People who want a walking robot to play with, and students who want to train one, find little between toys that shuffle and research machines too big for a desk. Our brand wants a small two-legged duck robot, without arms, with a camera in its head and a beak that grasps. It is made for us under contract and sold assembled.

It must walk and turn on a table or hard floor, look around, crouch, pick a small thing up from the floor and stand with it. It should see, judge distance, hear, make sounds and read contactless tags. Owners will load movements that they have trained, so every joint must report its angle to a computer on board with a wireless link.

Buyers are not technicians. The battery must change by hand and refuse to go in the wrong way round. One control must stop all movement. Our service desk must be able to replace any failed joint drive with a screwdriver.

The maker is a contract manufacturer of small appliances and toys. It has a tool room, presses, plastics and light-metal casting, machining, printing, finishing and electronics assembly, and the usual suppliers of motors, transmission parts, rubber and fasteners.

| Target or limit | Value |
|---|---|
| Yearly volume | 20,000 |
| Standing height, head raised | 320 mm at most |
| Standing width | 160 mm at most |
| Mass with battery | 900 g at most |
| Picked up from the floor and carried | 100 g, up to 15 mm thick |
| Running time on a charge | 1 hour |
| Head turns, each way | 150° at least |
| Head tilts sideways, each way | 20° at least |
| Surroundings | indoors, dry, 10 to 35 °C |
| Fall from standing onto a hard floor | still works |

# The design

**Getting the beak to the floor**

The hardest demand is to pick 100 g up from the floor, so I lay the robot out around that crouch.

Each leg needs yaw to turn, roll to shift the weight, and pitch at hip, knee and ankle. A sixth axis, ankle roll, would put another servo under the ankle: some 20 mm more height, and more mass at the end of the leg. I leave it out. Instead the tread is canted 5°, so that it lies flat with the hips rolled in, and its edges are rounded at 6 mm so that the foot can rock. The price is that the foot cannot balance sideways by itself.

Thigh and shin are both 42 mm between axes. In the deepest crouch the shins lie almost level, which puts the knees 42 mm from the ankles. I point them backward, like a bird's ankles. I estimate the centre of mass, with the load in the beak, at 27 mm ahead of the ankles. A toe that ends 34 mm ahead of them would leave the tread flat only to about 27.6 mm, and a load held 6 mm further forward would already pass that. So the toe reaches 39 mm, and the flat about 32.6 mm. Forward knees would move two servos in each thigh to the same side as the head, and the robot would tip.

The neck has two pitch axes, 50 mm apart. With a rigid neck, the same crouch tips the trunk 47° and still leaves the beak some 55 mm up, even with the head pointing straight down. With the second axis the head points 66° down and the jaw ends about 1 mm above the floor. Head yaw, head roll and the beak make fifteen axes.

**One servo, fifteen times**

In the crouch the floor presses on each foot with half the weight of robot and load, 69 mm ahead of the knee: at most 0.5 × 0.88 × 9.81 × 0.069 = 0.30 N m. At the neck, head and load are about 0.35 kg at some 90 mm: 0.35 × 9.81 × 0.09 = 0.31 N m. Standing on one foot, whose middle is 23.5 mm outside the hip roll axis, asks 8.6 N × 0.0235 = 0.20 N m of hip roll. I estimate 0.24 N m at hip pitch, 0.12 at the ankle and 0.15 at head pitch. The beak needs 0.1 × 9.81 × 0.057 = 0.06 N m for the load. Head roll has to hold a load at the side of the beak, 0.1 × 9.81 × 0.04 = 0.04 N m. When the robot stands, the yaw axes are upright and mostly work against friction and inertia.

A small bus servo of 20 × 34 × 23 mm and 18 g gives 0.6 N m at its peak and 123 rpm on 6 V, and reports its angle. It is rated for only 0.12 N m continuously, so crouching and lifting are for seconds at a time. The next size weighs about 57 g, and fifteen of those are 855 g of a 900 g limit. I take the small one everywhere, which also leaves the service desk one drive to stock.

The servo cases are the skeleton: short brackets join one horn to the next case. A horn alone should not take the tilting load of a leg, so it needs a second support. An idler on the far side, with an arm round the servo, adds about 6 mm a side at the thighs and takes the width from 145 to 157 mm. The horn is 16 mm across, so a thin 16 × 22 × 4 bearing fits round it and adds only 1.4 mm of width. I use eleven of these at hips, knees, head yaw and head roll. The neck's two pitch joints do have room for idlers, and get them. The ankles and the beak have a 10 × 15 × 3 bearing opposite the horn.

**What 20,000 a year asks of the shapes**

At this volume moulds and press tools suit nearly every piece. Most brackets are glass-filled nylon, PA6-GF30, for stiffness. Covers, feet, ankle brackets, jaw and trunk shells are PC-ABS, which takes knocks and colours well. Soles and beak pads are TPU for grip. Most tall walls have 0.6° of draft. Moulded seats for press fits stand 0.1 mm clear of the ring and hold it on crush ribs, so the mould need not hit a press fit all the way round.

The trunk plate and thigh plates are stamped from 1.5 mm aluminium 5052, with seats reamed 0.02 mm tight. They join two servos each in very little thickness.

Yaw link, roll plate, hip bracket, thigh plate, shin, ankle bush and foot are symmetric enough to serve both legs. In the legs only thigh covers, ankle brackets and soles are handed.

**Power, wires and heat**

For a battery that owners can replace anywhere I choose a camcorder pack, the NP-F550, with its own protection. It holds 2.6 Ah × 7.4 V = 19.2 Wh, and at a mean 18 W that is 1.07 h. A pack of twice the capacity adds about 99 g, brings the robot to some 880 g and loads the knees further.

The pack is laid on its cradle from behind and slid 9 mm up onto its contacts. Four tabs enter the pack's own L-slots, and a reversed pack stops on them. A latch 24 mm long and 2 mm thick springs out 2 mm under the pack. Its strain is 1.5 × 2 × 2 / 24² = 1.0 %, which PC-ABS stands. Its barb is square, so a hard landing does not wedge it open.

A full pack gives 8.4 V and the servos take 6 V, so the trunk board has three 6 V converters, each held to the 3 A of the plugs. Each feeds a chain of five servos on three wires. Servos with separate signal leads would need a bundle for each one through the neck, and most report no angle. The leads cross the backs of the thigh servos, where the cover leaves 1.7 mm for 1.4 mm wires. A slide switch on the trunk's back shuts all three converters off.

The head holds the computer, a wide-angle camera, an 8 × 8 distance sensor, microphone, speaker and two tag antennas. The processor's 3 W go through a pad into an aluminium leaf under the hood. The hood has no vents, and I estimate the leaf at about 80 °C. The processor runs hotter still, so the heat in the head at 35 °C has to be worked out before release; the hood may need vents.

**Putting it together, and taking it apart**

The yaw bearings go into the trunk plate first and centre the yaw servos while these are screwed on. Yaw links, roll servos, cradle and board follow. The trunk shells close on the lower neck servo and grip the cradle's wings, which take the neck's torque. The legs are built aside and hung on their roll horns. The head is built on its frame, with the hood and the upper beak pad last, and screwed to the upper neck servo.

No servo sits behind a bonded joint. The sole is glued over the foot's screws, but the foot comes off at the horn and the bush. The upper beak pad pulls off its barbed studs to free the hood's front screws.

**Check against the brief**

Height is about 285 mm and width about 145 mm: both met. Mass is 785 g by estimate: met, to be weighed. Head turn is 170° and tilt 25°: met by the joints' travel, if the beak opens no more than 18° once the head is turned more than 10°, since the jaw would meet the neck's fork. Even there the beak takes 15 mm; straight ahead it takes about 26 mm. Thickness is met. The lead across the head's yaw joint has to follow the whole turn from a spare loop, which is to be tested.

Lifting 100 g is within peak torque, and the centre of mass is 32.6 − 27 = 5.6 mm inside the flat of the tread. That is the weakest point of the design, and it has to be tested. A load held 6 mm further forward moves the centre by 6 × 0.1 / 0.88 = 0.7 mm, which leaves 4.9 mm. The price of the long toes is that they come close together when the legs turn in: with both legs turned in by their full 30°, about 15 mm is left between them as the robot stands, and software must keep the hips from rolling the feet together there. For carrying, the head is drawn back, which I estimate at 0.11 N m a knee. That is only 8 % under the rated 0.12, so the sum has to be redone with weighed parts.

One hour has only 7 % in hand on paper, before what is left in the pack at the 6.5 V shutdown, so it is to be tested, also at 10 °C, where a pack gives less. If it falls short, the mean draw must come down. Below 7.2 V at the battery the rails sag and the servos weaken. Battery change and reversed-pack protection are met by the layout. The single stop control is missed: it stops every drive, but the joints have no brakes, so the robot then sags. Brakes would need other, heavier drives, so the buyer must say before release whether it may sag once stopped. If it may not, drives and mass have to be worked out anew. Drive replacement is to be tested: the screws can all be reached, but the brackets' journals must also pull out of their bearings by hand.

Each step asks up to 0.20 N m of hip roll, above the rated 0.12, so the servos' mean load in walking must be worked out, and the gait eased if it is too high. Walking and the fall are to be tested. So is 35 °C: with all three chains at 3 A I expect the converters to come close to their limit, so that load is for a minute or so. An owner's own movement may ask for it longer, so a temperature sensor sits on the trunk board among the converters, and the controller there turns their current down in time; the servos then weaken. The test at 35 °C has to set the temperature at which this begins. Angle reports are met: all fifteen servos send theirs over the bus to the computer, which has Wi-Fi. Sight, distance, hearing, sound and tags each have their device; the tags' reading range is to be tested. The moulds and press tools suit 20,000 a year.

Two more points stay open. No joint has a mechanical stop, so software must keep the hips from meeting the trunk plate at about 21° of roll, or 17.5° with the leg fully turned. With the power off, an owner can turn the head until its lead tears: head yaw needs a stop, which isn't in the model yet. And each servo has about a degree of backlash each way, which trained movements must live with. It also takes some of the 4.9 mm in the crouch; how much is to be calculated, and the toe or the crouch changed if too little is left.

design.py (build123d, millimetres) builds the pieces and their assembly, and ends with product, the parts list, where each made piece names the folder of its shop programs. Its other words: bodies: what moves as one, the first standing still; joins: how the copies of a body hold; joints: a tree, each at 0 in the pose drawn; cables: drawn only; order: each copy with the way it comes from, and how far; show: about six seconds of the product at work; yearly: how many are made in a year; spec: the ratings, loads, sizes and flows of such a product; drives: what moves each axis; tools: tool points with their payload; balances: it walks, flies, swims or balances. Part 1 of 3:

FILE: design.py
"""A small biped with fifteen bus servos, a camera head and a grasping beak.

Every link is drawn in a frame of its own: X forward, Y to the robot's left, Z up, the origin on the axis that turns it.
"""

from functools import cache
from math import copysign, cos, pi, radians, sin, sqrt, tan

from build123d import *


# Moulding and screws
DRAFT = 0.6  # degrees, on walls over 3 high
LEAN = tan(radians(DRAFT))
WALL = 1.8
PILOT, CLEAR, HEAD_ROOM = 1.6, 2.3, 4.2  # holes for 2 mm tapping screws
BIG_PILOT, BIG_CLEAR, BIG_HEAD_ROOM = 2.0, 2.9, 5.4  # for 2.6 mm ones
BOSS_D = 4.6

# Servo, Dynamixel XL330: horn face at z = 0, case below, long end toward -X
CASE_W, CASE_NOSE, CASE_TAIL, CASE_DEPTH = 20, 9.5, 24.5, 23
HORN_D, HORN_T, HORN_CIRCLE = 16, 3, 12
HUB_D, HUB_T = 15, 1.5  # horn and idler reach this far into the case
CASE_BACK = HORN_T + CASE_DEPTH
NEAR_HOLE, FAR_HOLE, HOLE_SIDE = 7.5, 22.5, 8  # case holes, 16 x 30
HORN_GRIP, SUNK_GRIP = 3.2, 2.2  # plastic under the head of a horn screw, 6 or 5 long: a horn takes 3 of its thread at most
HORN_HOLES = [(HORN_CIRCLE / 2, 0), (0, HORN_CIRCLE / 2), (-HORN_CIRCLE / 2, 0), (0, -HORN_CIRCLE / 2)]
SOCKET_X, SOCKET_L, SOCKET_W, SOCKET_DEPTH = -10.2, 10, 4, 9.6  # JST EH, three pins
PLUG_H, POLE_PITCH = 7.4, 2.5
SOCKET_BASE, SOCKET_PINS = 3.6, 4.4  # a socket on a board: its base, and its pins, behind the plug's foot
FORK_HALF = CASE_DEPTH / 2 + HORN_T  # from the middle of a neck servo to its horn or idler face

# Bearings: bore, outside, width
BIG_BEARING, SMALL_BEARING = (16, 22, 4), (10, 15, 3)
SPIGOT = BIG_BEARING[2] - HORN_T  # a link fills the rest of the bore, beyond the horn
SHOULDER_D, SHOULDER_T = 18, 0.4  # bears on the inner ring alone
SMALL_SHOULDER_D = 11.6
SEAT_FIT = 0.02  # rings are this tight in the reamed seats of the aluminium plates
CRUSH, RIB_D, RIB_ROOM = 0.1, 1, 0.1  # moulded seats and journals stand RIB_ROOM clear of the ring, and their crush ribs reach CRUSH into it
SEAT_LEAD = 0.3
SHEET = 1.5

# Skeleton
HIP_X, HIP_Y, HIP_Z = 6, 17.5, -5  # hip yaw axis in the trunk
ROLL_X, ROLL_Z = 16.5, -12.5  # roll horn in the yaw link
PITCH_X, PITCH_Y = -18.5, 25  # pitch horn in the hip bracket
KNEE_X, KNEE_Z = -35.8, -22.3  # knee horn in the thigh
SHIN_L, ANKLE_Y = 42, 22  # ankle horn in the shin
NECK_X, NECK_Z, NECK_L = 26, 32.4, 50
YAW_HORN_Z, ROLL_RISE = 18.7, 14.5  # head yaw horn over the head pitch axis, head roll axis over that
ROLL_HORN_X = -17.9
JAW_X, JAW_Z, JAW_HORN_Y = -1, 4.7, 39.5

# Trunk
TRUNK_HALF, TRUNK_EDGE, TRUNK_DRAFT = 31.6, 8.5, 2.5
TRUNK_OUTLINE = [(22.6, -0.2, 10), (24, 43, 25), (-47.2, 40, 14), (-46, -0.2, 12)]  # x, z, corner radius
EAR_R, EAR_T, EAR_EDGE = 9.3, 3.2, 0.6
NECK_GAP, NECK_GAP_REAR, NECK_GAP_FLOOR, NECK_GAP_R = 15.6, -11, 18.4, 2
YAW_CASE_Z = HIP_Z + BIG_BEARING[2]  # the yaw servos stand on the trunk plate here
YAW_TOP = YAW_CASE_Z + CASE_DEPTH
PLATE_FRONT, PLATE_REAR, PLATE_HALF = 18.6, -19.6, 29.8
SHELL_SCREW = (HIP_X + NEAR_HOLE, HIP_Y + HOLE_SIDE)  # down into a yaw servo
SHELL_POST, POST_D, POST_FLOOR, POST_TAPPED = (-37.6, 33.6), 6.4, 2.4, 9  # across the two shells
BATTERY_L, BATTERY_W, BATTERY_T = 70.8, 38.4, 20.5  # NP-F550
BATTERY_X, BATTERY_TOP = -21.8, 29.8
BATTERY_WINDOW = (BATTERY_W / 2 + 0.8, 26)  # half width and top of the opening in the trunk's back, through which the pack is laid on
BATTERY_SLIDE, BATTERY_EDGE = 9, 0.5  # it is then slid up so far, onto its contacts
GUIDE_X, GUIDE_W, GUIDE_DEPTH, GUIDE_PLAY, GUIDE_RAMP = BATTERY_X - 2, 2.2, 1.3, 0.2, 1  # the four short L-slots of an NP-F pack
GUIDE_TABS = [(-33, -28), (14, 20)]  # of the cradle; they meet the slots' mouths only with the pack the right way up
CONTACTS, CONTACT_D = [(-25.5, 14), (-25.5, -14)], 2.4
CRADLE_X, CRADLE_HALF, CRADLE_REAR, CRADLE_BOTTOM = -20, 21.2, -31, -35
SHELF_T, SHELF_HALF, WING_REAR = 2, 27.9, -27  # the shelf's ends run back as wings, which the shells grip
LATCH_W, LATCH_T, LATCH_L, LATCH_BARB, LATCH_TAB = 10, 2, 24, 2, 8
LATCH_ROOM = 0.3  # under the pack; the barb's face is square but for its draft, so the pack cannot wedge it open
COWL = [(-10.8, 41.5), (-10.8, 38.5), (-5.8, 38.1), (3.2, 32.9), (2.3, 31.4), (-6.3, 36.3), (-12.7, 36.8), (-12.7, 41.5)]  # shuts the board off from the neck's well
SWITCH_X, SWITCH_BODY, SWITCH_KNOB, SWITCH_THROW = -28.7, (4.4, 8.6, 4.7), (2, 4), 2  # on the trunk's back, behind the head
SWITCH_PINS = [(SWITCH_X, k * SWITCH_THROW) for k in (1, 0, -1)]
SWITCH_LEGS = [(SWITCH_X, side * 4.1) for side in (1, -1)]
SWITCH_DISH = (9, 15, 40.1)  # length, width, floor
BOARD_T = 1.6
TRUNK_BOARD_Z, TRUNK_BOARD_R, TRUNK_BOARD = 31.2, 2, (-32.4, -1, 24)  # rear, front, half width
TRUNK_BOARD_HOLES = [(-17.6, 18), (-17.6, -18)]
HEAT_SENSOR_AT = (-18, 0)  # on the trunk board, among the converters
TRUNK_SOCKETS = {"left": ((-5.2, 12.9), (0, 1)), "right": ((-5.2, -12.9), (0, -1)), "neck": ((TRUNK_BOARD[1], 0), (1, 0))}  # plug's foot and way out, under the board

# Hip
LINK_HALF, LINK_WALL, LINK_DROP, LINK_TOP = 11.5, 2.8, -16, 2.1
ROLL_CASE_X = ROLL_X - HORN_T
ROLL_PLATE_T, ROLL_PLATE_SWELL, ROLL_PLATE_SCREWS = 2, 25, [(9.2, -0.3), (-9.2, -0.3)]
ROLL_PLATE_TAPPED = 5.4
BRACKET_R, BRACKET_FLANGE, BRACKET_RIB, BRACKET_EDGE = 9.5, 4, 7, 1.5
BRACKET_INSIDE, BRACKET_OUTSIDE = 16.4, 19

# Thigh and shin
THIGH_R, THIGH_UNDER, COVER_Y, COVER_WALL, COVER_EDGE = 12.3, -12.2, 29.1, 1.4, 2.2
COVER_WALL_FRONT, COVER_WALL_BOTTOM, COVER_SEAT = 3.5, -24, 26.6
SHIN_IN, SHIN_OUT, SHIN_END_R = -7.3, ANKLE_Y - CASE_BACK, 6.8
SHIN_SLOT = (5, -21, -10.5)  # width, from, to; a plug passes
SHIN_TROUGH, SHIN_CHANNEL = 0.6, 1.8  # depths
BUSH_SPIGOT_D, BUSH_RING, BUSH_SEAT, BUSH_FLANGE = 6, 1.5, 2.1, 0.6  # its bearing begins this far from the shin

# Foot, from the ankle horn
FOOT_Y, FOOT_W, FOOT_REAR, FOOT_FRONT, FOOT_R = -15, 40, -19.5, 39, 7
DECK_Z, FOOT_Z, SOLE_TOP, SOLE_Z = -6.1, -8.8, -12, -23.8
CHEEK_REAR, CHEEK_FRONT, CHEEK_T, CHEEK_R, CHEEK_EDGE = -14, 35.5, 4.4, 10, 0.7
HEEL_Z = -10.6  # the heel is cut down to here, so that the shin can lie back level
SWING_R = 14.3  # room for the corners of a servo case
SOLE_WALL, SOLE_EDGE, SOLE_LEAN, SOLE_BED = 1.6, 6, 7, -20.2
SOLE_CANT = 5  # the tread lies flat when the hips are rolled in by this angle
FOOT_SCREWS = [(x, side * 16.8) for x in (-11.2, 11.2) for side in (1, -1)]
TOE_SLOT = (23, 25.4, 10)  # from, to, width

# Neck
NECK_PLATE = (20, 11, 2)
NECK_PLATE_HOLES = [(side * HOLE_SIDE, end * (NECK_L / 2 - FAR_HOLE)) for side in (1, -1) for end in (1, -1)]
FORK_R, FORK_T, FORK_TOP = 9, 3.2, 16.5

# Head, from the crossing of the yaw and roll axes
SEAM_Z, BEAK_Z, CHIN_Z = -2.8, -6.7, -16
BEAK_X, HOOD_LEAN, RIM_EDGE = 62, 7.3, 0.7
HOOD_FOOT, HOOD_FULLNESS = -12, 2.8
HOOD_ARCHES = [  # x of the foot, lean to the rear, height, half width
    (72, 0, 56, 45.9), (48, 0, 54.3, 45.2), (24, 0, 52.6, 44.2), (2, 4, 50.8, 42.7), (-12, 14, 48.5, 41.1),
    (-21, 28, 42.7, 39.6), (-26, 45, 35, 38.6), (-29, 63, 28.3, 37.7), (-31, 82, 24, 37.3)]
HEAD_PLAN = [(BEAK_X, 45.5), (40, 44.8), (19, 43.8), (0, 42.4), (-24, 39.6), (-36, 37.5), (-46, 32.5), (-52, 23.4), (-54.2, 12), (-54.7, 0)]  # along the seam
CHIN_LEAN, CHIN_EDGE = 7, 6
DECK_T = 1.6
THROAT_R, THROAT_WALL, JAW_GAP = 28, 1.5, 0.6  # about the jaw's axis
NECK_HOLE = (-20.4, 20.3, -30, 30)  # clears the fork at any yaw and roll
MIC_HOLE = (22.4, 8)
KEEPER_Z = (-12.6, -9.6)
JAW_IN, JAW_OUT, JAW_R, JAW_TOP, JAW_FRONT = 42.3, 45, 9, -7.3, 60.9
JAW_SEAT = JAW_HORN_Y + HORN_GRIP + 2  # of its horn screws, 8 long
PAD_REAR, PAD_T, PAD_LIP_Z = 26, 1.3, -7.8
PAD_STUDS, STUD_D, STUD_BARB = [(x, y) for x in (28.4, 53.5) for y in (-32, -14, 14, 32)], 3, 0.35
PIVOT_Y = -39  # outer face of the jaw's bearing
HOOD_SCREWS_FRONT, HOOD_SCREWS_REAR = [(54.5, 39), (54.5, -39)], [(-48, 11), (-48, -11)]
HOOD_SEAT_Z, HOOD_SINK = -1.6, 1.2  # top of the front screw bosses, and their counterbores
FACE_RELIEF = (35.5, 0.8)  # the face is thinner beyond this width, in front of those bosses
FACE_X, FACE_T, FACE_GROOVE = 58, 1.8, 0.6
FACE_TABS, FACE_TAB_W = (22, -22), 10
FACE_SCREWS, FACE_FOOT_TOP = [(51, y) for y in FACE_TABS], 4.2  # up through the palate into the face's feet
FACE_CORES, FACE_CORE_D = [(54.8, y) for y in FACE_TABS], 2.4  # so that the feet leave no sink on the face
EYE_Z, EYE_D, EYE_BORE, EYE_MOUTH, EYE_PROUD = 17.5, 30, 14.4, 18, 8.5
EYE_SCREWS = [(0, 11.4), (0, -11.4)]
WINDOW_AT, WINDOW = (22.2, 15.5), (9.8, 6)

# Inside the head
CARRIER_FLOOR, CARRIER_R, CARRIER_WALL, CARRIER_HORN_WALL = 2.6, 10, 2.6, 3.9
CARRIER_LIP, CARRIER_RIB = 0.8, 5  # the lip rests on the yaw bearing's outer ring, and carries the head
JOURNAL_X = 14.4  # where the front roll bearing begins
FRAME_WALL, FRAME_TOP, FRAME_Z, FRAME_EAR_T, FRAME_RIGHT = 2.6, 13.6, -5, 2, -31.4
FRAME_SCREWS = [(-14.6, 33.4), (-14.6, -34), (11, -34)]
SPEAKER_AT, SPEAKER_D, SOUND_HOLE = (24, 2), 18, 13
CAMERA_X, CAMERA_HOLES = 48, [(y, EYE_Z + z) for y in (10.5, -10.5) for z in (6.25, -6.25)]
DEPTH_X, DEPTH_HOLES = 52, [(WINDOW_AT[0], WINDOW_AT[1] + z) for z in (7, -7)]
COMPUTER, COMPUTER_X, COMPUTER_Z = (65, 30, 3), 44, 13.2  # Pi Zero outline: length, width, corner
CHIP_H, HEAT_PAD, HEAT_PAD_T = 1.3, (-12, 18, -7, 7), 2  # the pad lies on processor and memory
SHORT_SPACER, SPREADER_T, SPACER = 3, 1.2, 6  # from the computer to the head board
STACK_GAP = SHORT_SPACER + SPREADER_T + SPACER
SPREADER_NECK, SPREADER_BEND, SPREADER_ANGLE = 22, 20.2, 94  # half width, height and angle of the bend; its inner radius is one thickness
SPREADER_ROOF, SPREADER_TIP = 50, 17  # length and half width of the leaf under the hood
COMPUTER_HOLES = [(u, v) for u in (29, -29) for v in (11.5, -11.5)]  # 58 x 23
HEAD_SOCKETS = {"in": ((0, 7.6), (0, 1)), "roll": ((12.5, 7.6), (0, 1)), "beak": ((-12.5, 7.6), (0, 1))}
SPEAKER_SOCKET_U, ANTENNA_SOCKET_V = -22.2, 3.6
FACE_ANTENNA_AT, BEAK_ANTENNA_X = (-23, 13.5), 49.4
HEADER_V, HEADER, HEADER_T = 11.5, (50.8, 5), 2.5  # the 40-pin header lies between two of the holes
HEADER_PIN, HEADER_SOCKET_H = 6, 7.5  # Raspberry Pi header, and a surface-mount socket for it
HEAD_BOARD_TOP = HEADER_V + 4.7  # room for the socket's lands

POSE = {"hip yaw": (-0.5, 2.5), "hip roll": (-SOLE_CANT, SOLE_CANT), "hip pitch": (-24.5, -24.5), "knee": (-3, -3), "ankle": (27.5, 27.5),
        "neck pitch": 8, "head pitch": -16.5, "head yaw": -1, "head roll": -5.5, "beak": 20.5}

SUB = Mode.SUBTRACT
PLANES = {"X": Plane.YZ, "Y": Plane.XZ, "Z": Plane.XY}


# Sketches and features. A sketch lies in (y, z) for X, in (x, z) for Y and in (x, y) for Z.

def outline(*corners):
    """A polygon through (u, v) or (u, v, corner radius)."""
    area = sum(a[0] * b[1] - b[0] * a[1] for a, b in zip(corners, corners[1:] + corners[:1]))
    with BuildSketch() as sketch:
        Polygon(*[c[:2] for c in (corners if area > 0 else corners[::-1])], align=None)
        for u, v, radius in (c for c in corners if len(c) == 3 and c[2]):
            fillet(sketch.vertices().sort_by_distance((u, v, 0))[0], radius)
    return sketch.sketch


def rect(u0, u1, v0, v1, radius=0):
    return outline((u0, v0, radius), (u1, v0, radius), (u1, v1, radius), (u0, v1, radius))


def discs(d, spots=((0, 0),)):
    with BuildSketch() as sketch:
        with Locations(*spots):
            Circle(d / 2)
    return sketch.sketch


def slot(length, width, at=(0, 0)):
    with BuildSketch() as sketch:
        with Locations(at):
            SlotOverall(length, width)
    return sketch.sketch


def joined(*sketches, less=()):
    with BuildSketch() as sketch:
        for one in sketches:
            add(one)
        for one in less:
            add(one, mode=SUB)
    return sketch.sketch


def shifted(spots, u, v):
    return [(a + u, b + v) for a, b in spots]


def prisms(sketch, axis, start, end, draft=0):
    """The sketch drawn out along an axis from start to end, narrowing by the draft."""
    way = -1 if axis == "Y" else 1
    solids = []
    for face in sketch.faces():
        face = face if face.normal_at().Z > 0 else -face
        run = Vector(0, 0, abs(end - start))
        solid = Solid.extrude_taper(face, run, draft) if draft else Solid.extrude(face, run)
        solid = solid if (end - start) * way > 0 else solid.mirror(Plane.XY)
        solids.append(solid.moved(PLANES[axis].offset(start * way).location))
    return solids


def rise(sketch, axis, start, end, draft=0, mode=Mode.ADD):
    """Extrudes a sketch into the piece that is being built."""
    add(prisms(sketch, axis, start, end, draft), mode=mode)


def holes(d, spots, axis, start, end, draft=0):
    rise(discs(d, spots), axis, start, end, draft, SUB)


def turned(axis, at, *profile):
    """A profile of (radius, height along the axis), revolved about that axis through the spot."""
    way = -1 if axis == "Y" else 1
    section = Plane.XZ * outline(*[(p[0], p[1] * way, *p[2:]) for p in profile]).face()
    return Solid.revolve(section, 360, Axis.Z).moved(PLANES[axis].location * Pos(*at))


def ribs(d, at, count, start):
    """Crush ribs round a circle of that diameter through their middles."""
    return discs(RIB_D, [(at[0] + d / 2 * cos(turn), at[1] + d / 2 * sin(turn)) for turn in (radians(start + 360 * k / count) for k in range(count))])


def seat(bearing, axis, at, mouth, floor):
    """Cuts a moulded seat for a bearing's outer ring, with a lead-in at its mouth."""
    r, inward = bearing[1] / 2 + RIB_ROOM, copysign(SEAT_LEAD, floor - mouth)
    rise(joined(discs(2 * r, [at]), less=[ribs(bearing[1] + RIB_D - 2 * CRUSH, at, 6, 30)]), axis, mouth, floor, mode=SUB)
    add(turned(axis, at, (0, mouth), (r + SEAT_LEAD, mouth), (r - SEAT_LEAD, mouth + 2 * inward), (0, mouth + 2 * inward)), mode=SUB)


def journal(bearing, axis, at, root, tip, start=45, lead=0.3):
    """A moulded journal for a bearing's inner ring, with a lead-in at its tip."""
    r, land = bearing[0] / 2, tip + copysign(lead, root - tip)
    with BuildPart(mode=Mode.PRIVATE) as part:
        rise(joined(discs(2 * (r - RIB_ROOM), [at]), ribs(2 * (r + CRUSH) - RIB_D, at, 4, start)), axis, root, tip)
        add(turned(axis, at, (0, tip), (r - 0.3, tip), (r + 0.3, 2 * land - tip), (r + 0.3, root), (0, root)), mode=Mode.INTERSECT)
    return part.part


def spigot(axis, at, face, way):
    """What a link has under a horn: the rest of the bearing's journal, and the inner ring's shoulder."""
    ring = face + way * SPIGOT
    add(journal(BIG_BEARING, axis, at, ring, face))
    rise(discs(SHOULDER_D, [at]), axis, ring, ring + way * SHOULDER_T)


def socket_pins(sockets, side):
    """Where the pins of a board's bus sockets pass through it, in JST's order: 1 ground, 2 supply, 3 data. A socket under the board (side -1) has them the other way round."""
    return [(u - SOCKET_PINS * du + k * POLE_PITCH * dv, v - SOCKET_PINS * dv - k * POLE_PITCH * du) for (u, v), (du, dv) in sockets for k in (-side, 0, side)]


def mirrored(shape):
    return shape.mirror(Plane.XZ)


# Trunk

@cache
def trunk_body(inset=0):
    """The left half of the trunk's skin, or of the room that far inside it."""
    with BuildPart() as body:
        with BuildSketch(mode=Mode.PRIVATE) as side:
            add(outline(*TRUNK_OUTLINE))
            if inset:
                offset(amount=-inset)
        rise(side.sketch, "Y", 0, TRUNK_HALF - inset, TRUNK_DRAFT)
        fillet(body.faces().sort_by(Axis.Y)[-1].edges(), TRUNK_EDGE - inset)
    return body.part.solid()


def trunk_openings():
    """Ways for the neck, for the yaw servos, and for the battery."""
    neck = outline((NECK_GAP_REAR, 30), (8, 30), (8, NECK_GAP_FLOOR), (45, NECK_GAP_FLOOR), (45, 50), (NECK_GAP_REAR, 50))
    with BuildPart(mode=Mode.PRIVATE) as well:
        rise(neck, "Y", -1, NECK_GAP, DRAFT)
        fillet(well.faces().sort_by(Axis.Y)[-1].edges().sort_by(Axis.Z)[0], NECK_GAP_R)
    return [well.part.solid(),
            *prisms(rect(PLATE_REAR - 0.6, HIP_X + CASE_NOSE + 0.6, -8, 12), "Y", -1, HIP_Y + CASE_W / 2 + 0.3, DRAFT),
            *prisms(rect(BATTERY_X - BATTERY_T - 0.5, PLATE_REAR + 2, -8, 14), "Y", -1, CRADLE_HALF + 0.3, DRAFT),
            *prisms(rect(-52, BATTERY_X - BATTERY_T + 2, -8, BATTERY_WINDOW[1], 1), "Y", -1, BATTERY_WINDOW[0], DRAFT)]


def switch_opening():
    """A finger's dish in the trunk's top, and the slot for the switch's knob."""
    length, width, floor = SWITCH_DISH
    dish = outline(*shifted([(-length / 2, floor), (length / 2, floor), (length / 2 + 2, floor + 2), (-length / 2 - 2, floor + 2)], SWITCH_X, 0))
    play = SWITCH_KNOB[0] / 2 + 0.4
    return [*prisms(dish, "Y", -1, width / 2, DRAFT), *prisms(rect(SWITCH_X - play, SWITCH_X + play, floor - 3, floor + 1), "Y", -1, play + SWITCH_THROW / 2)]


def trunk_shell(tapped):
    post_x, post_z = SHELL_POST
    screw_x, screw_y = SHELL_SCREW
    ear_top = NECK_Z + EAR_R
    with BuildPart() as shell:
        add(trunk_body())
        add(trunk_body(WALL), mode=SUB)
        add(trunk_openings(), mode=SUB)
        add(switch_opening(), mode=SUB)
        # Ear for the neck servo
        with BuildPart() as ear:
            web = outline((NECK_X, NECK_Z - EAR_R), (23.4, NECK_Z - EAR_R, 1.5), (23, NECK_GAP_FLOOR + 0.4), (15, NECK_GAP_FLOOR + 0.4), (-2, 39.6), (-2, 40.6), (16, 40.7, 30), (NECK_X, ear_top))
            rise(joined(discs(2 * EAR_R, [(NECK_X, NECK_Z)]), web), "Y", NECK_GAP, FORK_HALF + EAR_T)
            fillet([edge for edge in ear.faces().sort_by(Axis.Y)[-1].edges() if edge.center().X > NECK_X], EAR_EDGE)
            add(trunk_body(WALL / 2), mode=SUB)
        rise(discs(2 * EAR_R, [(NECK_X, NECK_Z)]), "Y", NECK_GAP, FORK_HALF)
        ear_holes = shifted(HORN_HOLES, NECK_X, NECK_Z)
        holes(CLEAR, ear_holes, "Y", FORK_HALF, FORK_HALF + EAR_T)
        holes(HEAD_ROOM - 0.2, ear_holes, "Y", FORK_HALF + EAR_T, TRUNK_HALF)
        # Post across the rear, and the boss that stands on a yaw servo
        with BuildPart() as bosses:
            rise(discs(POST_D + 0.7, [SHELL_POST]), "Y", TRUNK_HALF, 0, DRAFT)
            rise(outline((post_x - 2.9, post_z - 2), (post_x + 2.9, post_z + 2), (post_x + 2, post_z + 8), (post_x - 8, post_z + 8), (post_x - 8, post_z - 0.5)), "Y", TRUNK_HALF, 0, DRAFT)
            rise(rect(screw_x - 3.5, 26, YAW_TOP - 4 * LEAN, 42), "Y", TRUNK_HALF, screw_y - 3.4, DRAFT)
            rise(outline(*COWL), "Y", TRUNK_HALF, 0, DRAFT)
            add(trunk_body(WALL / 2), mode=Mode.INTERSECT)
        # A fork round the cradle's wing takes the neck's torque, with the screw ahead of it
        with BuildPart():
            low, high, mouth = YAW_TOP, YAW_TOP + SHELF_T, CRADLE_HALF + 1
            rise(rect(WING_REAR + 1, PLATE_REAR + 0.4, low - 1.5, high + 1.5), "Y", TRUNK_HALF - WALL / 2, mouth, DRAFT)
            rise(outline((mouth, low - 0.6), (mouth + 1.2, low - 0.05), (TRUNK_HALF, low + 0.04), (TRUNK_HALF, high - 0.04), (mouth + 1.2, high + 0.05), (mouth, high + 0.6)), "X", WING_REAR, 0, mode=SUB)
        holes(HEAD_ROOM + 0.6, [SHELL_POST], "Y", TRUNK_HALF, POST_TAPPED if tapped else POST_FLOOR, DRAFT)
        holes(PILOT if tapped else CLEAR, [SHELL_POST], "Y", 0, 7.5)
        holes(HEAD_ROOM + 0.6, [SHELL_SCREW], "Z", 42, YAW_TOP + POST_FLOOR, DRAFT)
        holes(CLEAR, [SHELL_SCREW], "Z", YAW_TOP, YAW_TOP + POST_FLOOR)
    return shell.part


def make_left_trunk_shell():
    return trunk_shell(False)


def make_right_trunk_shell():
    return mirrored(trunk_shell(True))


YAW_AXES = [(HIP_X, HIP_Y), (HIP_X, -HIP_Y)]
YAW_SCREWS = [(HIP_X - FAR_HOLE, y + side * HOLE_SIDE) for _, y in YAW_AXES for side in (1, -1)]
TRUNK_PLATE_OUTLINE = [(PLATE_REAR, -PLATE_HALF, 1), (PLATE_FRONT, -PLATE_HALF, 2), (PLATE_FRONT, PLATE_HALF, 2), (PLATE_REAR, PLATE_HALF, 1)]
PLATE_CABLE_HOLE = (-13.5, 0), 8  # the legs' leads pass between the servos
CABLE_THROAT = 4.5  # they are laid in from the rear edge with their plugs on, and a split grommet closes round them
TRUNK_PLATE_OUTLINE += [(PLATE_REAR, CABLE_THROAT / 2, 0.8), (PLATE_CABLE_HOLE[0][0], CABLE_THROAT / 2, 0.8), (PLATE_CABLE_HOLE[0][0], -CABLE_THROAT / 2, 0.8), (PLATE_REAR, -CABLE_THROAT / 2, 0.8)]


def make_trunk_plate():
    under = YAW_CASE_Z - SHEET
    with BuildPart() as plate:
        rise(outline(*TRUNK_PLATE_OUTLINE), "Z", under, YAW_CASE_Z)
        holes(BIG_BEARING[1] - SEAT_FIT, YAW_AXES, "Z", under, YAW_CASE_Z)
        holes(CLEAR, YAW_SCREWS, "Z", under, YAW_CASE_Z)
        holes(PLATE_CABLE_HOLE[1], PLATE_CABLE_HOLE[:1], "Z", under, YAW_CASE_Z)
    return plate.part


def guide_windows(beyond=0):
    """In the cradle's bed, under the tabs: the mould reaches their faces through them."""
    windows = [rect(side * (BATTERY_W / 2 - GUIDE_DEPTH), side * (BATTERY_W / 2 + 0.4), low - 0.3, high + 0.3) for side in (1, -1) for low, high in GUIDE_TABS]
    return prisms(joined(*windows), "X", CRADLE_X + 0.1, GUIDE_X - GUIDE_PLAY - beyond, DRAFT)


def make_battery_cradle():
    bed, inside = BATTERY_X + 0.2, BATTERY_W / 2 + 0.3
    foot = BATTERY_TOP - BATTERY_L - LATCH_ROOM
    tip, barb = foot - 3.4, BATTERY_X - LATCH_BARB
    with BuildPart() as cradle:
        rise(joined(rect(-CRADLE_HALF, CRADLE_HALF, CRADLE_BOTTOM, TRUNK_BOARD_Z), rect(-SHELF_HALF, SHELF_HALF, YAW_TOP, YAW_TOP + SHELF_T)), "X", bed, CRADLE_X)
        for side in (1, -1):
            rise(rect(side * inside, side * CRADLE_HALF, CRADLE_BOTTOM, TRUNK_BOARD_Z), "X", bed, CRADLE_REAR, DRAFT)
            rise(outline((CRADLE_REAR, side * inside), (CRADLE_REAR + 3, side * inside), (CRADLE_REAR, side * (inside + 0.8))), "Z", CRADLE_BOTTOM, TRUNK_BOARD_Z, mode=SUB)  # lead-in
            rise(rect(side * (CRADLE_HALF - 0.5), side * SHELF_HALF, YAW_TOP, YAW_TOP + SHELF_T), "X", bed, WING_REAR, DRAFT)
            rise(rect(side * LATCH_W / 2, side * (LATCH_W / 2 + 1.5), tip, foot + LATCH_L), "X", bed, CRADLE_X, mode=SUB)
            rise(rect(side * 12, side * 13.4, 1, YAW_TOP), "X", CRADLE_X, HIP_X - CASE_TAIL)  # bears on a yaw servo
            for low, high in GUIDE_TABS:  # hold the battery down on the bed; their ramps draw it in as it slides up
                near, far = GUIDE_X - GUIDE_PLAY, GUIDE_X - GUIDE_W + GUIDE_PLAY
                rise(outline((near, high), (near, low + 1.5), (near - GUIDE_RAMP, low), (far, low), (far, high)), "Y", side * (BATTERY_W / 2 - GUIDE_DEPTH + 0.3), side * (inside + 0.4))
        add(guide_windows(), mode=SUB)
        # Latch: the pack presses it back as it is laid on, and it springs out under the pack. Its finger tab points forward, out of the pack's way
        rise(rect(-LATCH_W / 2, LATCH_W / 2, tip, foot + LATCH_L + 3), "X", bed, bed + LATCH_T)
        rise(outline((bed, foot), (barb, foot - LEAN * (bed - barb)), (barb, tip + 1.4), (bed, tip)), "Y", -LATCH_W / 2, LATCH_W / 2)
        rise(rect(-LATCH_W / 2, LATCH_W / 2, tip, tip + LATCH_T), "X", bed + LATCH_T, bed + LATCH_T + LATCH_TAB, DRAFT)
        rise(rect(-10, 10, BATTERY_TOP, TRUNK_BOARD_Z), "X", bed, bed - 3)  # stop over the battery
        # Shelf on the yaw servos, with the board's bosses
        shelf = joined(rect(-SHELF_HALF, SHELF_HALF, YAW_TOP, YAW_TOP + SHELF_T), *[rect(y - 2.3, y + 2.3, YAW_TOP, TRUNK_BOARD_Z) for _, y in TRUNK_BOARD_HOLES])
        rise(shelf, "X", CRADLE_X, HIP_X - FAR_HOLE + 2.6, DRAFT)
        holes(CLEAR, YAW_SCREWS, "Z", YAW_TOP - 1, YAW_TOP + SHELF_T)
        holes(PILOT, TRUNK_BOARD_HOLES, "Z", TRUNK_BOARD_Z, TRUNK_BOARD_Z - 7)
    return cradle.part


def make_trunk_board():
    rear, front, half = TRUNK_BOARD
    with BuildPart() as board:
        rise(rect(rear, front, -half, half, TRUNK_BOARD_R), "Z", 0, BOARD_T)
        holes(2.2, TRUNK_BOARD_HOLES, "Z", 0, BOARD_T)
        holes(1.6, CONTACTS, "Z", 0, BOARD_T)
        holes(1, socket_pins(TRUNK_SOCKETS.values(), -1), "Z", 0, BOARD_T)
        holes(0.8, SWITCH_PINS, "Z", 0, BOARD_T)
        holes(1.5, SWITCH_LEGS, "Z", 0, BOARD_T)
    return board.part


# Leg. The left one is drawn; symmetric pieces serve the right one turned over.

ROLL_BACK_X = ROLL_CASE_X - CASE_DEPTH
ROLL_BACK_SCREWS = [(side * HOLE_SIDE, ROLL_Z + NEAR_HOLE) for side in (1, -1)]
ROLL_FRONT_SCREWS = [(side * HOLE_SIDE, ROLL_Z - FAR_HOLE) for side in (1, -1)]


def make_yaw_link():
    rear, deck, under = ROLL_BACK_X - LINK_WALL, -SHOULDER_T, ROLL_Z + CASE_NOSE
    with BuildPart() as link:
        rise(outline((rear, -LINK_HALF, 2), (ROLL_CASE_X, -LINK_HALF), (ROLL_CASE_X, LINK_HALF), (rear, LINK_HALF, 2)), "Z", deck, under)
        rise(outline((rear, -LINK_HALF, 2), (ROLL_BACK_X, -LINK_HALF), (ROLL_BACK_X, LINK_HALF), (rear, LINK_HALF, 2)), "Z", under, LINK_DROP, DRAFT)
        rise(joined(rect(7.2, ROLL_CASE_X, -LINK_HALF, LINK_HALF), less=[discs(BIG_BEARING[1] + 0.6)]), "Z", deck, LINK_TOP)
        spigot("Z", (0, 0), SPIGOT, -1)
        holes(CLEAR, HORN_HOLES, "Z", under, SPIGOT)
        holes(HEAD_ROOM, HORN_HOLES, "Z", under, SPIGOT - SUNK_GRIP)
        holes(5, [(0, 0)], "Z", under, SPIGOT)
        holes(PILOT, ROLL_PLATE_SCREWS, "X", ROLL_CASE_X, ROLL_CASE_X - ROLL_PLATE_TAPPED)
        holes(CLEAR, ROLL_BACK_SCREWS, "X", rear, ROLL_BACK_X)
    return link.part


def make_roll_plate():
    bottom, half = ROLL_Z - CASE_TAIL - 0.3, CASE_W / 2 + 0.4
    with BuildPart() as plate:
        shape = outline((-LINK_HALF, LINK_TOP, 2), (-LINK_HALF, ROLL_Z), (-half, ROLL_Z - 12), (-half, bottom, 2),
                        (half, bottom, 2), (half, ROLL_Z - 12), (LINK_HALF, ROLL_Z), (LINK_HALF, LINK_TOP, 2))
        rise(joined(shape, discs(ROLL_PLATE_SWELL, [(0, ROLL_Z)])), "X", ROLL_CASE_X, ROLL_CASE_X + ROLL_PLATE_T)  # swell round the seat
        seat(BIG_BEARING, "X", (0, ROLL_Z), ROLL_CASE_X + ROLL_PLATE_T, ROLL_CASE_X)
        holes(CLEAR, ROLL_PLATE_SCREWS + ROLL_FRONT_SCREWS, "X", ROLL_CASE_X, ROLL_X)
    return plate.part


BRACKET_BACK = SPIGOT + SHOULDER_T


def make_hip_bracket():
    r, boss_y = BRACKET_R, PITCH_Y - BRACKET_BACK
    with BuildPart() as bracket:
        # Front arm, with its rib
        rise(joined(discs(2 * r), rect(0, BRACKET_OUTSIDE, -r, r)), "X", BRACKET_BACK, BRACKET_FLANGE)
        fillet(bracket.edges().filter_by(Axis.Z).group_by(Axis.Y)[-1].sort_by(Axis.X)[-1], 2.4)
        rib = outline((-6.6, 0, 3), (-2, -7.2, 5), (BRACKET_OUTSIDE + 6, -7.2), (BRACKET_OUTSIDE + 6, 7.2), (-2, 7.2, 5))
        with BuildPart() as ridge:
            rise(rib, "X", BRACKET_BACK, BRACKET_FLANGE - 1)
            rise(rib, "X", BRACKET_FLANGE - 1, BRACKET_RIB, 32)
            fillet(ridge.faces().sort_by(Axis.X)[-1].edges(), BRACKET_EDGE)
            rise(outline((BRACKET_BACK, -r), (BRACKET_RIB, -r), (BRACKET_RIB, BRACKET_OUTSIDE - 0.1, 2), (BRACKET_BACK, BRACKET_OUTSIDE)), "Z", -r, r, mode=Mode.INTERSECT)
        # Outer arm, flaring into the boss on the pitch horn
        with BuildPart():
            add(turned("Y", (PITCH_X, 0), (0, BRACKET_INSIDE), (30, BRACKET_INSIDE), (30, BRACKET_OUTSIDE), (16, BRACKET_OUTSIDE, 8), (r - 0.2, boss_y - 2, 3), (r - 0.3, boss_y), (0, boss_y)))
            rise(joined(discs(2 * r, [(PITCH_X, 0)]), rect(PITCH_X, BRACKET_BACK + 1, -r, r)), "Y", BRACKET_INSIDE, PITCH_Y, DRAFT, Mode.INTERSECT)
        rise(outline((BRACKET_BACK, BRACKET_INSIDE), (-30, BRACKET_INSIDE), (-30, BRACKET_INSIDE + 31.4 * LEAN)), "Z", -r, r, mode=SUB)
        spigot("X", (0, 0), 0, 1)
        spigot("Y", (PITCH_X, 0), PITCH_Y, -1)
        holes(CLEAR, HORN_HOLES, "X", 0, BRACKET_RIB)
        holes(HEAD_ROOM + 0.1, HORN_HOLES, "X", BRACKET_RIB, SUNK_GRIP, DRAFT)
        holes(CLEAR, shifted(HORN_HOLES, PITCH_X, 0), "Y", BRACKET_INSIDE, PITCH_Y)
        # Coring
        holes(16.3, [(PITCH_X, 0)], "Y", BRACKET_INSIDE, PITCH_Y - HORN_GRIP, DRAFT)
        holes(5.8, [(0, 0)], "X", 0, BRACKET_RIB - WALL, DRAFT)
        rise(rect(9.8, BRACKET_INSIDE - 0.4, -3.6, 3.6, 1), "X", BRACKET_BACK, BRACKET_RIB - WALL, DRAFT, SUB)
    return bracket.part


THIGH_AXES = [(0, 0), (KNEE_X, KNEE_Z)]
THIGH_SCREWS = [(-FAR_HOLE, side * HOLE_SIDE) for side in (1, -1)] + [(KNEE_X + side * HOLE_SIDE, KNEE_Z + FAR_HOLE) for side in (1, -1)]
THIGH_PLATE_OUTLINE = [(THIGH_R, THIGH_R, 12.2), (KNEE_X - THIGH_R, THIGH_R, 12.2), (KNEE_X - THIGH_R, KNEE_Z - THIGH_R, 12.2),
                       (KNEE_X + THIGH_R, KNEE_Z - THIGH_R, 12.2), (KNEE_X + THIGH_R, THIGH_UNDER, 5), (THIGH_R, THIGH_UNDER, 11.9)]


def make_thigh_plate():
    with BuildPart() as plate:
        rise(outline(*THIGH_PLATE_OUTLINE), "Z", 0, SHEET)
        holes(BIG_BEARING[1] - SEAT_FIT, THIGH_AXES, "Z", 0, SHEET)
        holes(CLEAR, THIGH_SCREWS, "Z", 0, SHEET)
    return plate.part


COVER_RIM = HORN_T + 0.2


@cache
def thigh_body(inset=0):
    """The thigh cover's skin as a whole cup, or the room that far inside it."""
    with BuildPart() as body:
        with BuildSketch(mode=Mode.PRIVATE) as side:
            Polygon((0, 0), (KNEE_X, 0), (KNEE_X, KNEE_Z), align=None)
            offset(amount=THIGH_R + 0.2 - inset)
        rise(side.sketch, "Y", COVER_RIM, COVER_Y - inset, DRAFT)
        fillet(body.faces().sort_by(Axis.Y)[-1].edges(), COVER_EDGE - inset)
    return body.part.solid()


def thigh_opening():
    """The cover's wall runs along the top and the rear only."""
    return prisms(outline((COVER_WALL_FRONT, 20), (COVER_WALL_FRONT, 0), (KNEE_X, 0), (KNEE_X, COVER_WALL_BOTTOM), (-56, COVER_WALL_BOTTOM), (-56, -42), (20, -42), (20, 20)), "Y", 0, CASE_BACK, DRAFT)


def make_left_thigh_cover():
    with BuildPart() as cover:
        add(thigh_body())
        add(thigh_body(COVER_WALL), mode=SUB)
        add(thigh_opening(), mode=SUB)
        rise(discs(8.4, THIGH_AXES), "Y", COVER_Y - COVER_WALL, CASE_BACK - HUB_T)  # seats in the servos' idler wells
        holes(BIG_CLEAR, THIGH_AXES, "Y", COVER_RIM, COVER_Y)
        holes(BIG_HEAD_ROOM, THIGH_AXES, "Y", COVER_SEAT, COVER_Y)
    return cover.part


def make_right_thigh_cover():
    return mirrored(make_left_thigh_cover())


SHIN_SCREWS = [(side * HOLE_SIDE, -SHIN_L + FAR_HOLE) for side in (1, -1)]


def shin_channel():
    """The lead's way from the slot to either socket of the ankle servo"""
    edge = [(2.7, -16), (2.7, -22.5), (12, -27), (12, -35.6)]
    return prisms(outline(*edge, *[(-x, z) for x, z in edge[::-1]]), "Y", SHIN_OUT, SHIN_OUT - SHIN_CHANNEL)


def make_shin():
    half, ankle = CASE_W / 2 + 0.4, [(0, -SHIN_L)]
    servo_top = -SHIN_L + CASE_TAIL
    with BuildPart() as shin:
        tip = -SHIN_L - SHIN_END_R
        blade = outline((half, half, half - 0.1), (-half, half, half - 0.1), (-half, -28, 12), (-5, tip, 5.8), (5, tip, 5.8), (half, -28, 12))
        rise(blade, "Y", SHIN_OUT, SHIN_IN)
        fillet(shin.faces().sort_by(Axis.Y)[0].edges(), 0.5)
        rise(discs(2 * BRACKET_R), "Y", SHIN_OUT, -BRACKET_BACK)
        spigot("Y", (0, 0), 0, -1)
        for side in (1, -1):  # lugs that bear on the end of the ankle servo
            rise(rect(side * 3, side * (half - 0.6), servo_top, servo_top + 2.6, 0.8), "Y", SHIN_OUT, SHIN_OUT + 3)
        rise(discs(11, ankle), "Y", SHIN_OUT, SHIN_OUT + HUB_T)  # seats in the idler well
        # Trough and slot for the lead
        rise(rect(-5.4, 5.4, -32, 3, 4.5), "Y", SHIN_IN, SHIN_IN + SHIN_TROUGH, 30, SUB)
        add(shin_channel(), mode=SUB)
        rise(rect(-SHIN_SLOT[0] / 2, SHIN_SLOT[0] / 2, *SHIN_SLOT[1:], 0.8), "Y", SHIN_IN, SHIN_OUT, mode=SUB)
        holes(CLEAR, HORN_HOLES + SHIN_SCREWS, "Y", SHIN_IN, 0)
        holes(HEAD_ROOM + 0.1, HORN_HOLES, "Y", SHIN_IN, -HORN_GRIP, DRAFT)
        holes(5.4, [(0, 0)], "Y", SHIN_IN, -WALL, DRAFT)
        holes(BIG_CLEAR, ankle, "Y", SHIN_IN, 0)
        holes(BUSH_SPIGOT_D + 0.2, ankle, "Y", SHIN_IN, SHIN_IN + 1.7)
    return shin.part


BUSH_NECK = BUSH_RING + SMALL_BEARING[2] + 0.2


def make_ankle_bush():
    """The journal of the ankle's bearing; it stands on the shin at z = 0."""
    r, top = BUSH_SPIGOT_D / 2, BUSH_NECK + BUSH_FLANGE
    with BuildPart() as bush:
        add(journal(SMALL_BEARING, "Z", (0, 0), BUSH_NECK, 0, lead=BUSH_RING + 0.1))
        add(turned("Z", (0, 0), (0, -1.5), (r - 0.3, -1.5), (r, -1.2), (r, 0), (0, 0)))
        rise(discs(SMALL_SHOULDER_D), "Z", BUSH_NECK, top)  # keeps the bearing in its seat
        holes(BIG_CLEAR, [(0, 0)], "Z", -1.5, top)
        holes(BIG_HEAD_ROOM + 0.1, [(0, 0)], "Z", top, BUSH_SEAT, DRAFT)
    return bush.part


# Foot. Its pieces are drawn about the middle of the foot, Y outward on the left one.

CHEEK_Y = -FOOT_Y  # the outer cheek lies on the horn here
ANKLE_RING_Y = SHIN_IN - ANKLE_Y - FOOT_Y - BUSH_RING  # inner face of the ankle's bearing

def make_left_ankle_bracket():
    outside = CHEEK_Y + CHEEK_T
    with BuildPart() as bracket:
        cheek = outline((CHEEK_REAR, FOOT_Z), (CHEEK_FRONT, FOOT_Z), (CHEEK_FRONT, DECK_Z), (14.6, DECK_Z, 10), (-0.4, 21.5, CHEEK_R), (CHEEK_REAR, DECK_Z + 0.5))
        rise(cheek, "Y", -outside, outside)
        section = outline((-outside, FOOT_Z), (outside, FOOT_Z), (outside - 1, 12), (CHEEK_Y + 0.15, 12), (CHEEK_Y - 0.04, DECK_Z, 1),
                          (-CHEEK_Y + 0.04, DECK_Z, 1), (-CHEEK_Y - 0.15, 12), (-outside + 1, 12))
        rise(section, "X", CHEEK_REAR, CHEEK_FRONT, mode=Mode.INTERSECT)
        flanks = bracket.faces().sort_by(Axis.Y)
        fillet([edge for edge in flanks[0].edges() + flanks[-1].edges() if edge.center().Z > DECK_Z - 0.1], CHEEK_EDGE)
        with BuildPart(mode=SUB):  # room for the servo's nose
            rise(joined(discs(2 * SWING_R), rect(CHEEK_REAR, 0, FOOT_Z, 0)), "Y", -outside, outside)
            rise(outline((CHEEK_Y - 0.08, FOOT_Z - 1), (CHEEK_Y - 0.02, -4), (0.02 - CHEEK_Y, -4), (0.08 - CHEEK_Y, FOOT_Z - 1)), "X", -20, 20, mode=Mode.INTERSECT)
        rise(rect(FOOT_REAR, FOOT_FRONT, -FOOT_W / 2, FOOT_W / 2, FOOT_R), "Z", FOOT_Z, 12, DRAFT, Mode.INTERSECT)
        holes(CLEAR, HORN_HOLES, "Y", CHEEK_Y - 1, outside)
        holes(HEAD_ROOM - 0.2, HORN_HOLES, "Y", CHEEK_Y + SUNK_GRIP, outside)
        seat(SMALL_BEARING, "Y", (0, 0), -outside, ANKLE_RING_Y)
        holes(SMALL_BEARING[1] - 1.6, [(0, 0)], "Y", ANKLE_RING_Y, -CHEEK_Y + 1)
        rise(rect(*TOE_SLOT[:2], -TOE_SLOT[2] / 2, TOE_SLOT[2] / 2, 0.5), "Z", FOOT_Z, DECK_Z, mode=SUB)
        holes(PILOT, FOOT_SCREWS, "Z", FOOT_Z, FOOT_Z + 5.5)
    return bracket.part


def make_right_ankle_bracket():
    return mirrored(make_left_ankle_bracket())


@cache
def sole_body(inset=0):
    """The sole's skin, or the room that far inside it."""
    grow = 0.4 - inset
    with BuildPart() as body:
        rise(rect(FOOT_REAR - grow, FOOT_FRONT + grow, -FOOT_W / 2 - grow, FOOT_W / 2 + grow, FOOT_R + 1 + grow), "Z", SOLE_TOP, SOLE_BED if inset else SOLE_Z - 3, SOLE_LEAN)
        if not inset:
            split(bisect_by=Plane((0, 0, SOLE_Z), z_dir=(0, -sin(radians(SOLE_CANT)), cos(radians(SOLE_CANT)))))
        fillet(body.faces().sort_by(Axis.Z)[0].edges(), SOLE_EDGE - inset)
    return body.part.solid()


def make_left_sole():
    with BuildPart() as sole:
        add(sole_body())
        add(sole_body(SOLE_WALL), mode=SUB)
        fillet(sole.faces().sort_by(Axis.Z)[-1].outer_wire().edges(), 0.7)
    return sole.part


def make_right_sole():
    return mirrored(make_left_sole())


def make_foot():
    half = FOOT_W / 2
    with BuildPart() as foot:
        rise(rect(FOOT_REAR, FOOT_FRONT, -half, half, FOOT_R + 0.6), "Z", SOLE_TOP, DECK_Z, 1.5)
        fillet(foot.faces().sort_by(Axis.Z)[-1].edges(), 1.2)
        rise(rect(CHEEK_REAR - 0.15, CHEEK_FRONT + 0.15, -half, half), "Z", FOOT_Z, 0, mode=SUB)
        rise(rect(TOE_SLOT[0] + 0.15, TOE_SLOT[1] - 0.15, 0.15 - TOE_SLOT[2] / 2, TOE_SLOT[2] / 2 - 0.15, 0.5), "Z", FOOT_Z, DECK_Z - 1)
        # Skirt and ribs inside the sole, and the trough under the servo
        with BuildPart():
            add(sole_body(SOLE_WALL))
            for x0, x1 in ((FOOT_REAR + 3.2, -0.6), (0.6, 16), (17.2, FOOT_FRONT - 3.2)):
                for side in (1, -1):
                    rise(rect(x0, x1, side * 0.6, side * (half - 4.4), 1.5), "Z", SOLE_Z, SOLE_TOP, DRAFT, SUB)
        with BuildPart():
            rise(discs(2 * SWING_R + 3), "Y", -CHEEK_Y - 1.4, CHEEK_Y + 1.4)
            rise(rect(-20, 20, -half, half), "Z", SOLE_Z, SOLE_TOP, mode=Mode.INTERSECT)
        with BuildPart(mode=SUB):
            rise(discs(2 * SWING_R), "Y", -half, half)
            rise(rect(-20, 20, 0.1 - CHEEK_Y, CHEEK_Y - 0.1), "Z", 0, SOLE_Z, DRAFT, Mode.INTERSECT)
        rise(rect(FOOT_REAR - 1, 0, 0.3 - CHEEK_Y, CHEEK_Y - 0.3), "Z", DECK_Z, HEEL_Z, DRAFT, SUB)
        holes(CLEAR, FOOT_SCREWS, "Z", SOLE_TOP, FOOT_Z)
        for x, y in FOOT_SCREWS:
            rise(rect(x - 2.4, x + 2.4, y - 2.6, y + 2.6), "Z", SOLE_Z, SOLE_TOP, DRAFT, SUB)
    return foot.part


# Neck

def make_neck_plate():
    length, width, thickness = NECK_PLATE
    with BuildPart() as plate:
        rise(rect(-length / 2 - 0.3, length / 2 + 0.3, -width / 2, width / 2, 2.2), "Z", 0, thickness)
        fillet(plate.faces().sort_by(Axis.Z)[-1].edges(), 0.3)
        holes(CLEAR, NECK_PLATE_HOLES, "Z", 0, thickness)
    return plate.part


def fork_gap():
    """Room for the servo between the fork's arms; the bridge clears the corners of its case."""
    with BuildPart() as gap:
        rise(joined(discs(2 * SWING_R), rect(-SWING_R, SWING_R, -SWING_R, 0)), "Y", -20, 20)
        rise(outline((FORK_HALF + 0.14, -10), (FORK_HALF - 0.04, 8.2), (FORK_HALF - 2.5, 11), (FORK_HALF - 2.6, 15),
                     (2.6 - FORK_HALF, 15), (2.5 - FORK_HALF, 11), (0.04 - FORK_HALF, 8.2), (-FORK_HALF - 0.14, -10)), "X", -10, 10, mode=Mode.INTERSECT)
    return gap.part


YAW_RING_Z = YAW_HORN_Z - SPIGOT - CARRIER_LIP  # the head's yaw bearing stands on the fork here


def make_head_fork():
    outside = FORK_HALF + FORK_T
    with BuildPart() as fork:
        rise(joined(discs(2 * FORK_R), outline((-FORK_R, 0), (FORK_R, 0), (FORK_R - 0.2, FORK_TOP), (0.2 - FORK_R, FORK_TOP))), "Y", -outside, outside)
        fillet(fork.faces().sort_by(Axis.Z)[-1].edges().filter_by(Axis.X), 2.5)
        add(fork_gap(), mode=SUB)
        rise(discs(SHOULDER_D - 0.6), "Z", FORK_TOP, YAW_RING_Z)
        add(journal(BIG_BEARING, "Z", (0, 0), YAW_RING_Z, YAW_HORN_Z, start=0))
        for side in (1, -1):
            holes(CLEAR, HORN_HOLES, "Y", side * (FORK_HALF - 1), side * outside)
            holes(6, [(0, 0)], "Y", side * (FORK_HALF - 1), side * outside)
        holes(CLEAR, FORK_SCREWS, "Z", 10, YAW_HORN_Z)
        holes(HEAD_ROOM + 0.1, FORK_SCREWS, "Z", 10, YAW_HORN_Z - HORN_GRIP, DRAFT)
        holes(5, [(0, 0)], "Z", 10, YAW_HORN_Z)
    return fork.part


FORK_SCREWS = [(u * HORN_CIRCLE / sqrt(8), v * HORN_CIRCLE / sqrt(8)) for u in (1, -1) for v in (1, -1)]


# Head

def arch(x, lean, height, half):
    """One section of the hood: a full arch that stands below the seam and leans to the rear."""
    turns = [pi * k / 16 for k in range(17)]
    reach = [(abs(cos(t)) ** HOOD_FULLNESS + abs(sin(t)) ** HOOD_FULLNESS) ** (-1 / HOOD_FULLNESS) for t in turns]
    up = Vector(-sin(radians(lean)), 0, cos(radians(lean)))
    points = [Vector(x, half * r * cos(t), HOOD_FOOT) + up * (height * r * sin(t)) for t, r in zip(turns, reach)]
    curve = Edge.make_spline(points, [up * (height * pi), up * (-height * pi)], parameters=[k / 16 for k in range(17)], scale=False)
    return Wire([curve, Edge.make_line(points[-1], points[0])])


def faired(rows, steps=3):
    """The rows with others between them, on a smooth curve: a loft through few sections ripples."""
    rows = [[2 * a - b for a, b in zip(*rows[:2])], *rows, [2 * b - a for a, b in zip(*rows[-2:])]]
    between = [[b + t * (c - a + t * (2 * a - 5 * b + 4 * c - d + t * (3 * (b - c) + d - a))) / 2 for a, b, c, d in zip(*rows[k:k + 4])]
               for k in range(len(rows) - 3) for t in (i / steps for i in range(steps))]
    return [*between, rows[-2]]


@cache
def hood_body(inset=0):
    """The hood's skin, or the room that far inside it; it runs on past the seam and the rim."""
    return Solid.make_loft([arch(x, lean, height - inset, half - inset) for x, lean, height, half in faired(HOOD_ARCHES)])


def before_rim():
    """All that lies in front of the hood's leaning rim, or under the seam."""
    return prisms(outline((-90, SEAM_Z), (BEAK_X, SEAM_Z), (BEAK_X + 70 * tan(radians(HOOD_LEAN)), SEAM_Z + 70), (110, SEAM_Z + 70), (110, -40), (-90, -40)), "Y", -70, 70)


def hood_notch(side):
    """The hood's notch round a jaw arm; on the right, the bearing's seat stands behind it."""
    shape = joined(discs(2 * JAW_R + 1.6, [(JAW_X, JAW_Z)]), outline((JAW_X - JAW_R - 1, SEAM_Z - 1), (17.5, SEAM_Z - 1), (JAW_X + 8.6, JAW_Z + 4.6), (JAW_X - JAW_R - 0.8, JAW_Z)))
    return prisms(shape, "Y", side * (34 if side > 0 else -PIVOT_Y + 0.9), side * 70)


def u_slot(width):
    """A seat about the jaw's axis that is open downward."""
    r = width / 2
    return joined(discs(width, [(JAW_X, JAW_Z)]), outline((JAW_X - r, JAW_Z), (JAW_X - r - 0.1, SEAM_Z - 1), (JAW_X + r + 0.1, SEAM_Z - 1), (JAW_X + r, JAW_Z)))


def make_hood():
    ring_in = PIVOT_Y + SMALL_BEARING[2]
    with BuildPart() as hood:
        add(hood_body())
        add(before_rim(), mode=SUB)
        add(hood_body(WALL), mode=SUB)
        fillet(hood.faces().sort_by(Axis.X)[-1].edges().sort_by(SortBy.LENGTH)[-2:], RIM_EDGE)
        with BuildPart(mode=SUB):  # groove for the face
            add(hood_body(WALL - FACE_GROOVE))
            rise(outline((FACE_X - FACE_T - 0.7, SEAM_Z - 1), (FACE_X + 0.1, SEAM_Z - 1), (FACE_X + 0.1, 50), (FACE_X - FACE_T - 0.1, 50)), "Y", -50, 50, mode=Mode.INTERSECT)
        with BuildPart():  # screw bosses and the seat of the jaw's bearing
            rise(discs(BOSS_D + 0.2, HOOD_SCREWS_REAR), "Z", 28, SEAM_Z, DRAFT)
            for x, y in HOOD_SCREWS_FRONT:
                rise(rect(x - 2.6, FACE_X - FACE_T + FACE_RELIEF[1] - 0.2, y - copysign(2.6, y), copysign(48, y)), "Z", 28, HOOD_SEAT_Z, DRAFT)
            rise(rect(JAW_X - 9.6, JAW_X + 9.6, -46, ring_in + 1.6), "Z", 24, SEAM_Z, DRAFT)
            for side in (1, -1):
                rise(rect(JAW_X + side * 0.7, JAW_X + side * 7, PIVOT_Y + 0.2, ring_in - 0.2), "Z", JAW_Z, 30, DRAFT, SUB)
            add(hood_body(WALL / 2), mode=Mode.INTERSECT)
        for side in (1, -1):
            add(hood_notch(side), mode=SUB)
        rise(u_slot(SMALL_BEARING[1]), "Y", PIVOT_Y - 0.1, ring_in + 0.1, mode=SUB)
        rise(u_slot(SMALL_BEARING[1] - 1.8), "Y", PIVOT_Y - 2, ring_in + 2, mode=SUB)
        holes(PILOT, HOOD_SCREWS_FRONT + HOOD_SCREWS_REAR, "Z", SEAM_Z, SEAM_Z + 11, DRAFT)
    return hood.part


def head_plan(inset, z):
    """The head's outline in plan, that far inside the seam's."""
    seam = Edge.make_spline([Vector(x, y) for x, y in HEAD_PLAN] + [Vector(x, -y) for x, y in HEAD_PLAN[-2::-1]])
    places = [k / 40 for k in range(41)]
    points = [seam.position_at(t) + seam.tangent_at(t).rotate(Axis.Z, 90) * inset + Vector(0, 0, z) for t in places]
    points[0], points[-1] = (Vector(BEAK_X + 6, p.Y + side * 0.2, z) for p, side in ((points[0], 1), (points[-1], -1)))
    return Wire([Edge.make_spline(points, parameters=places), Edge.make_line(points[-1], points[0])])


@cache
def chin_body(inset=0):
    """The skin of head base and jaw together, or the room that far inside it."""
    lean, bottom = tan(radians(CHIN_LEAN)), CHIN_Z + inset
    with BuildPart() as body:
        add(Solid.make_loft([head_plan(inset, SEAM_Z), head_plan(inset + lean * (SEAM_Z - bottom), bottom)], ruled=True))
        rise(outline((BEAK_X - inset, SEAM_Z), (BEAK_X - inset - lean * 20, SEAM_Z - 20), (90, SEAM_Z - 20), (90, SEAM_Z)), "Y", -60, 60, mode=SUB)
        floor = body.faces().sort_by(Axis.Z)[0]
        fillet(floor.edges().sort_by(SortBy.LENGTH)[-1], CHIN_EDGE - inset)
    return body.part.solid()


def before_throat(radius, top):
    """What the jaw takes: all below top that lies outside the radius, forward of the jaw's axis."""
    return prisms(joined(rect(JAW_X, 90, -30, top), less=[discs(2 * radius, [(JAW_X, JAW_Z)])]), "Y", -60, 60)


def pad_outline(inset, rear=PAD_REAR):
    """The mouth in plan, that far inside the beak's edge."""
    return outline((rear, inset - 43.6, 1.5), (BEAK_X - 0.5 - inset, inset - 45, 1.5), (BEAK_X - 0.5 - inset, 45 - inset, 1.5), (rear, 43.6 - inset, 1.5))


def hub_notch():
    """In the base's rim, under the jaw's hub"""
    return prisms(rect(JAW_X - 5.4, JAW_X + 5.4, JAW_HORN_Y - 1, JAW_OUT), "Z", SEAM_Z, JAW_Z - HORN_D / 2 - 0.9)
